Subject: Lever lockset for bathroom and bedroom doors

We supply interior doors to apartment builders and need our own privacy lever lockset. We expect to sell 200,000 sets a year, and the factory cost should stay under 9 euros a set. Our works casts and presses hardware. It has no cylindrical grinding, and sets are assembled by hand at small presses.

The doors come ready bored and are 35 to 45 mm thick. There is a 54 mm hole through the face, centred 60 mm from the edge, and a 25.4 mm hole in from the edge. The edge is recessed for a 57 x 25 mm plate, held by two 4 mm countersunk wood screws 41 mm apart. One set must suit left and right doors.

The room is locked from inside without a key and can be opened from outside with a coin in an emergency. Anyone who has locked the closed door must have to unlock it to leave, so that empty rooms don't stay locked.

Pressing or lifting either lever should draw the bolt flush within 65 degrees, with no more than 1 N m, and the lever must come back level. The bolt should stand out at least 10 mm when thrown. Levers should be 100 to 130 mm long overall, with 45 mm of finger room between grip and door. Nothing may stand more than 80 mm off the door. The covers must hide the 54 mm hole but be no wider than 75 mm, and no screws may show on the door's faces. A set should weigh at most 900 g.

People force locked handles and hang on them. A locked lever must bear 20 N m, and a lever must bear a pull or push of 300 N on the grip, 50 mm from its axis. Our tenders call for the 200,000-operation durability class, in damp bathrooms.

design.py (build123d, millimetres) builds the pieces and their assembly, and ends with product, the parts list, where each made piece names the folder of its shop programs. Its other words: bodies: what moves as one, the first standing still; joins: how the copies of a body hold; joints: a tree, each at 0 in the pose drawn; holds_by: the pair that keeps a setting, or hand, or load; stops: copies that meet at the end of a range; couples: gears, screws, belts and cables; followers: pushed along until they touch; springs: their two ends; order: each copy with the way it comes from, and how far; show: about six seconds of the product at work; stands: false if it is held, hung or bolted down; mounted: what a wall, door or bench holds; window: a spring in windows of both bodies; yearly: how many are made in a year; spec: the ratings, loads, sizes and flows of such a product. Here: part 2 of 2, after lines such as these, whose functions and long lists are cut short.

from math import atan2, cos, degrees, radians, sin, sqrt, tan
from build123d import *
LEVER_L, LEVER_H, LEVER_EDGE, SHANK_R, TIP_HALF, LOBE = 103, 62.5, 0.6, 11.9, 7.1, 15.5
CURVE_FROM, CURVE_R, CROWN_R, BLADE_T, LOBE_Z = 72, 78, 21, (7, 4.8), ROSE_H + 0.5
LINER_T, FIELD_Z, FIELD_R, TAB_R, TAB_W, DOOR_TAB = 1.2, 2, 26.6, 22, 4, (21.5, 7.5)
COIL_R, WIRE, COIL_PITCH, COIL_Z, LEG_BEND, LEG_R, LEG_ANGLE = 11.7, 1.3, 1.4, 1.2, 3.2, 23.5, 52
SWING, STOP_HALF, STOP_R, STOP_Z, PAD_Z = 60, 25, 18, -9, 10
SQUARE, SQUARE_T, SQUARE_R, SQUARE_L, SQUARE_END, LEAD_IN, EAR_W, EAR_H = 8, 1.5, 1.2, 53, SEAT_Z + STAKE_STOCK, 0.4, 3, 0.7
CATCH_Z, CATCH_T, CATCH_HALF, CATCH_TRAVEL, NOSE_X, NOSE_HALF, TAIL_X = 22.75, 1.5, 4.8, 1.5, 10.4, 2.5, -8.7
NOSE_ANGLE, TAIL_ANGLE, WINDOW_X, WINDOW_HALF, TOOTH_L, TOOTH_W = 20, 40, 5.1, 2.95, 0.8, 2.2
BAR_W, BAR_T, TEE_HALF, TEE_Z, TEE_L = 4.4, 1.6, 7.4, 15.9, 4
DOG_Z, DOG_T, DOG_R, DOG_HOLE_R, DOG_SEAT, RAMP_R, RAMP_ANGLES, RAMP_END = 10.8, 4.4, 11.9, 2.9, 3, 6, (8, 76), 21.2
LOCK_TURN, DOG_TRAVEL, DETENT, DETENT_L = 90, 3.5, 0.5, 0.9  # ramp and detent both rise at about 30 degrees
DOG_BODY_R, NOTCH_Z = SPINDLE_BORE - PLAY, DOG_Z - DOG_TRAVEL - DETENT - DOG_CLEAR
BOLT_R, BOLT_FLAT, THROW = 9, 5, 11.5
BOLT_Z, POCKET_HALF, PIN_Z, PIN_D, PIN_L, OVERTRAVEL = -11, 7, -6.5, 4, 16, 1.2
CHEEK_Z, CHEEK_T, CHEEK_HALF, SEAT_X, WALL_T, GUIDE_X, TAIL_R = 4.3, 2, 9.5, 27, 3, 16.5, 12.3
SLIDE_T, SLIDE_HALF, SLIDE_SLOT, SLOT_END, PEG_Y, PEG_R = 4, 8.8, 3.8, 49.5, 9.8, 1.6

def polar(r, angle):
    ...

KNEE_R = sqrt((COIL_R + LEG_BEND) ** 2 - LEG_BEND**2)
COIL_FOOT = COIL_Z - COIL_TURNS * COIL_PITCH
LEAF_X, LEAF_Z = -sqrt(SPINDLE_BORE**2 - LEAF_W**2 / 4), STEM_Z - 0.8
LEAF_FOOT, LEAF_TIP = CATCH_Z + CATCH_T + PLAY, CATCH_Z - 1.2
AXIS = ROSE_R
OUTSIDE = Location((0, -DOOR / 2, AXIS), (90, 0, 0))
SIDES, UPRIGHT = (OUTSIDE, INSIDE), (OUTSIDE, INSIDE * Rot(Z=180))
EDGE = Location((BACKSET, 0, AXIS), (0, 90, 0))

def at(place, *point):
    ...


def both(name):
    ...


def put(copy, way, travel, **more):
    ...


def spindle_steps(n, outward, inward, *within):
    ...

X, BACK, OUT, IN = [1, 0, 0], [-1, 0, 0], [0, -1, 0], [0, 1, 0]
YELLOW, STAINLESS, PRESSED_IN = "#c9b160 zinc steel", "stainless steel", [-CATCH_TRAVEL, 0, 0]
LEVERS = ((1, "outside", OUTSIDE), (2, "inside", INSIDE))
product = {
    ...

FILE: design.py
    "joints": [
        # the levers have this range only while unlocked; locked, the dog holds them within 5 degrees
        *[{"name": f"{side} lever", "type": "hinge", "on": "frame", "moves": f"{side} lever", "at": at(place, 0, 0, 0), "axis": OUT,
           "range": [-SWING, SWING]} for n, side, place in LEVERS],
        *[{"name": f"{side} catch", "type": "slide", "on": f"{side} lever", "moves": f"{side} catch", "at": at(place, 0, 0, CATCH_Z), "axis": X,
           "range": [-CATCH_TRAVEL, 0]} for n, side, place in LEVERS],
        # the dog's ramps press the buttons against the open stop, and a detent that the hand overrides holds them at the locked one
        {"name": "lock", "type": "hinge", "on": "outside lever", "moves": "buttons", "at": at(OUTSIDE, 0, 0, TEE_Z), "axis": OUT,
         "range": [0, LOCK_TURN], "holds_by": ["Turn bar-1", "Locking dog-1"]},
        {"name": "dog", "type": "slide", "on": "outside lever", "moves": "dog", "at": at(OUTSIDE, 0, 0, DOG_Z), "axis": IN, "range": [0, DOG_Z - NOTCH_Z]},
        {"name": "bolt", "type": "slide", "on": "frame", "moves": "bolt", "at": at(EDGE, 0, 0, 0), "axis": X, "range": [-THROW - OVERTRAVEL, 0]},
    ],
    "couples": [{"follows": "inside lever", "drive": "outside lever", "ratio": 1, "between": ["Driver-2", "Square spindle-1"]}],
    "followers": [
        {"joint": "bolt", "between": ["Retractor-1", *both("Cam")], "toward": 1},
        {"joint": "dog", "between": ["Locking dog-1", "Turn bar-1"], "toward": -1},
    ],

    "stops": [
        *[{"joint": f"{side} lever", "at": a, "between": [f"Driver-{n}", f"Hub-{n}"]} for n, side, _ in LEVERS for a in (-SWING, SWING)],
        *[{"joint": f"{side} catch", "at": a, "between": [f"Lever catch-{n}", f"{stop}-{n}"]}
          for n, side, _ in LEVERS for a, stop in ((-CATCH_TRAVEL, "Lever"), (0, "Spindle"))],
        *[{"joint": "lock", "at": a, "between": ["Turn bar-1", "Locking dog-1"]} for a in (0, LOCK_TURN)],
        {"joint": "dog", "at": 0, "between": ["Locking dog-1", "Bushing-1"]},
        {"joint": "dog", "at": DOG_Z - NOTCH_Z, "between": ["Locking dog-1", "Hub-1"]},
        {"joint": "bolt", "at": 0, "between": ["Bolt-1", "Back plate-1"]},
        {"joint": "bolt", "at": -THROW - OVERTRAVEL, "between": ["Bolt-1", "Frame half-1"]},
    ],
    "springs": [
        *[{"copy": f"Return spring-{n}", "window": True, "from": ["frame", at(place, *polar(TAB_R, LEG_ANGLE), COIL_Z)],
           "to": [f"{side} lever", at(place, *polar(KNEE_R, 180 - LEG_ANGLE), COIL_FOOT)]} for (n, side, _), place in zip(LEVERS, UPRIGHT)],
        *[{"copy": f"Catch spring-{n}", "from": [f"{side} lever", at(place, LEAF_X, 0, LEAF_FOOT)],
           "to": [f"{side} catch", at(place, WINDOW_X, 0, CATCH_Z)]} for n, side, place in LEVERS],
        {"copy": "Dog spring-1", "from": ["outside lever", at(OUTSIDE, 0, 0, SQUARE_END)], "to": ["dog", at(OUTSIDE, 0, 0, DOG_Z + DOG_SEAT)]},
        {"copy": "Bolt spring-1", "from": ["frame", [SEAT_X, 0, AXIS]], "to": ["bolt", [SLOT_END, 0, AXIS]]},
    ],
    "order": [
        {"group": "bolt", "steps": [{"put": ["Bolt-1"]}, put("Retractor-1", BACK, 12), put("Bolt pin-1", OUT, 20), put("Bolt spring-1", BACK, 45)]},
        {"group": "latch", "steps": [{"put": ["Frame half-2"]}, put("Cam-2", OUT, 12), put("@bolt", OUT, 22), put("Cam-1", OUT, 12), put("Frame half-1", OUT, 14),
                                     put(both("Rivet"), OUT, 16), put("Latch case-1", X, 48), put("Back plate-1", X, 16), put("Faceplate-1", X, 16)]},
        {"group": "outside", "steps": [*spindle_steps(1, OUT, IN, put("Square spindle-1", IN, 16), put("Dog spring-1", OUT, 30), put("Locking dog-1", OUT, 12),
                                                      put("Turn bar-1", OUT, 150)), put(both("Post"), IN, 12),
                                       put("Release button-1", OUT, 20), put("Rose-1", OUT, 66), put("Lever-1", OUT, 50, aside={"Lever catch-1": PRESSED_IN})]},
        {"group": "inside", "steps": spindle_steps(2, IN, OUT)},
        {"put": ["@latch"]}, put("@outside", OUT, 92), put("@inside", IN, 80), put(both("Screw"), IN, 30), put("Rose-2", IN, 60),
        put("Turn button-1", IN, 20), put("Lever-2", IN, 56, aside={"Lever catch-2": PRESSED_IN}),
    ],
    "show": [
        {"move": {"outside lever": SWING}, "seconds": 1.2}, {"move": {"outside lever": 0}, "seconds": 0.7},
        {"move": {"lock": LOCK_TURN}, "seconds": 1}, {"move": {"lock": 0}, "seconds": 1},
        {"move": {"outside lever": -SWING}, "seconds": 1.2}, {"move": {"outside lever": 0}, "seconds": 0.7},
    ],
    "spec": {
        "work": [{"drive": "outside lever", "by": "hand", "out": out, "travel": travel} for out, travel in (("bolt", THROW), ("inside lever", 2 * SWING))],
        "loads": [{"joint": "outside lever", "newton_metres": 20}, {"on": "Lever-1", "newtons": 300, "way": OUT, "at": at(OUTSIDE, -50, 0, LEVER_H - BLADE_T[1])}],
    },
    "stands": False,
    "mounted": [*both("Liner"), "Back plate-1"],  # the screws clamp the door between the liners; it is left out with its strike and wood screws
}
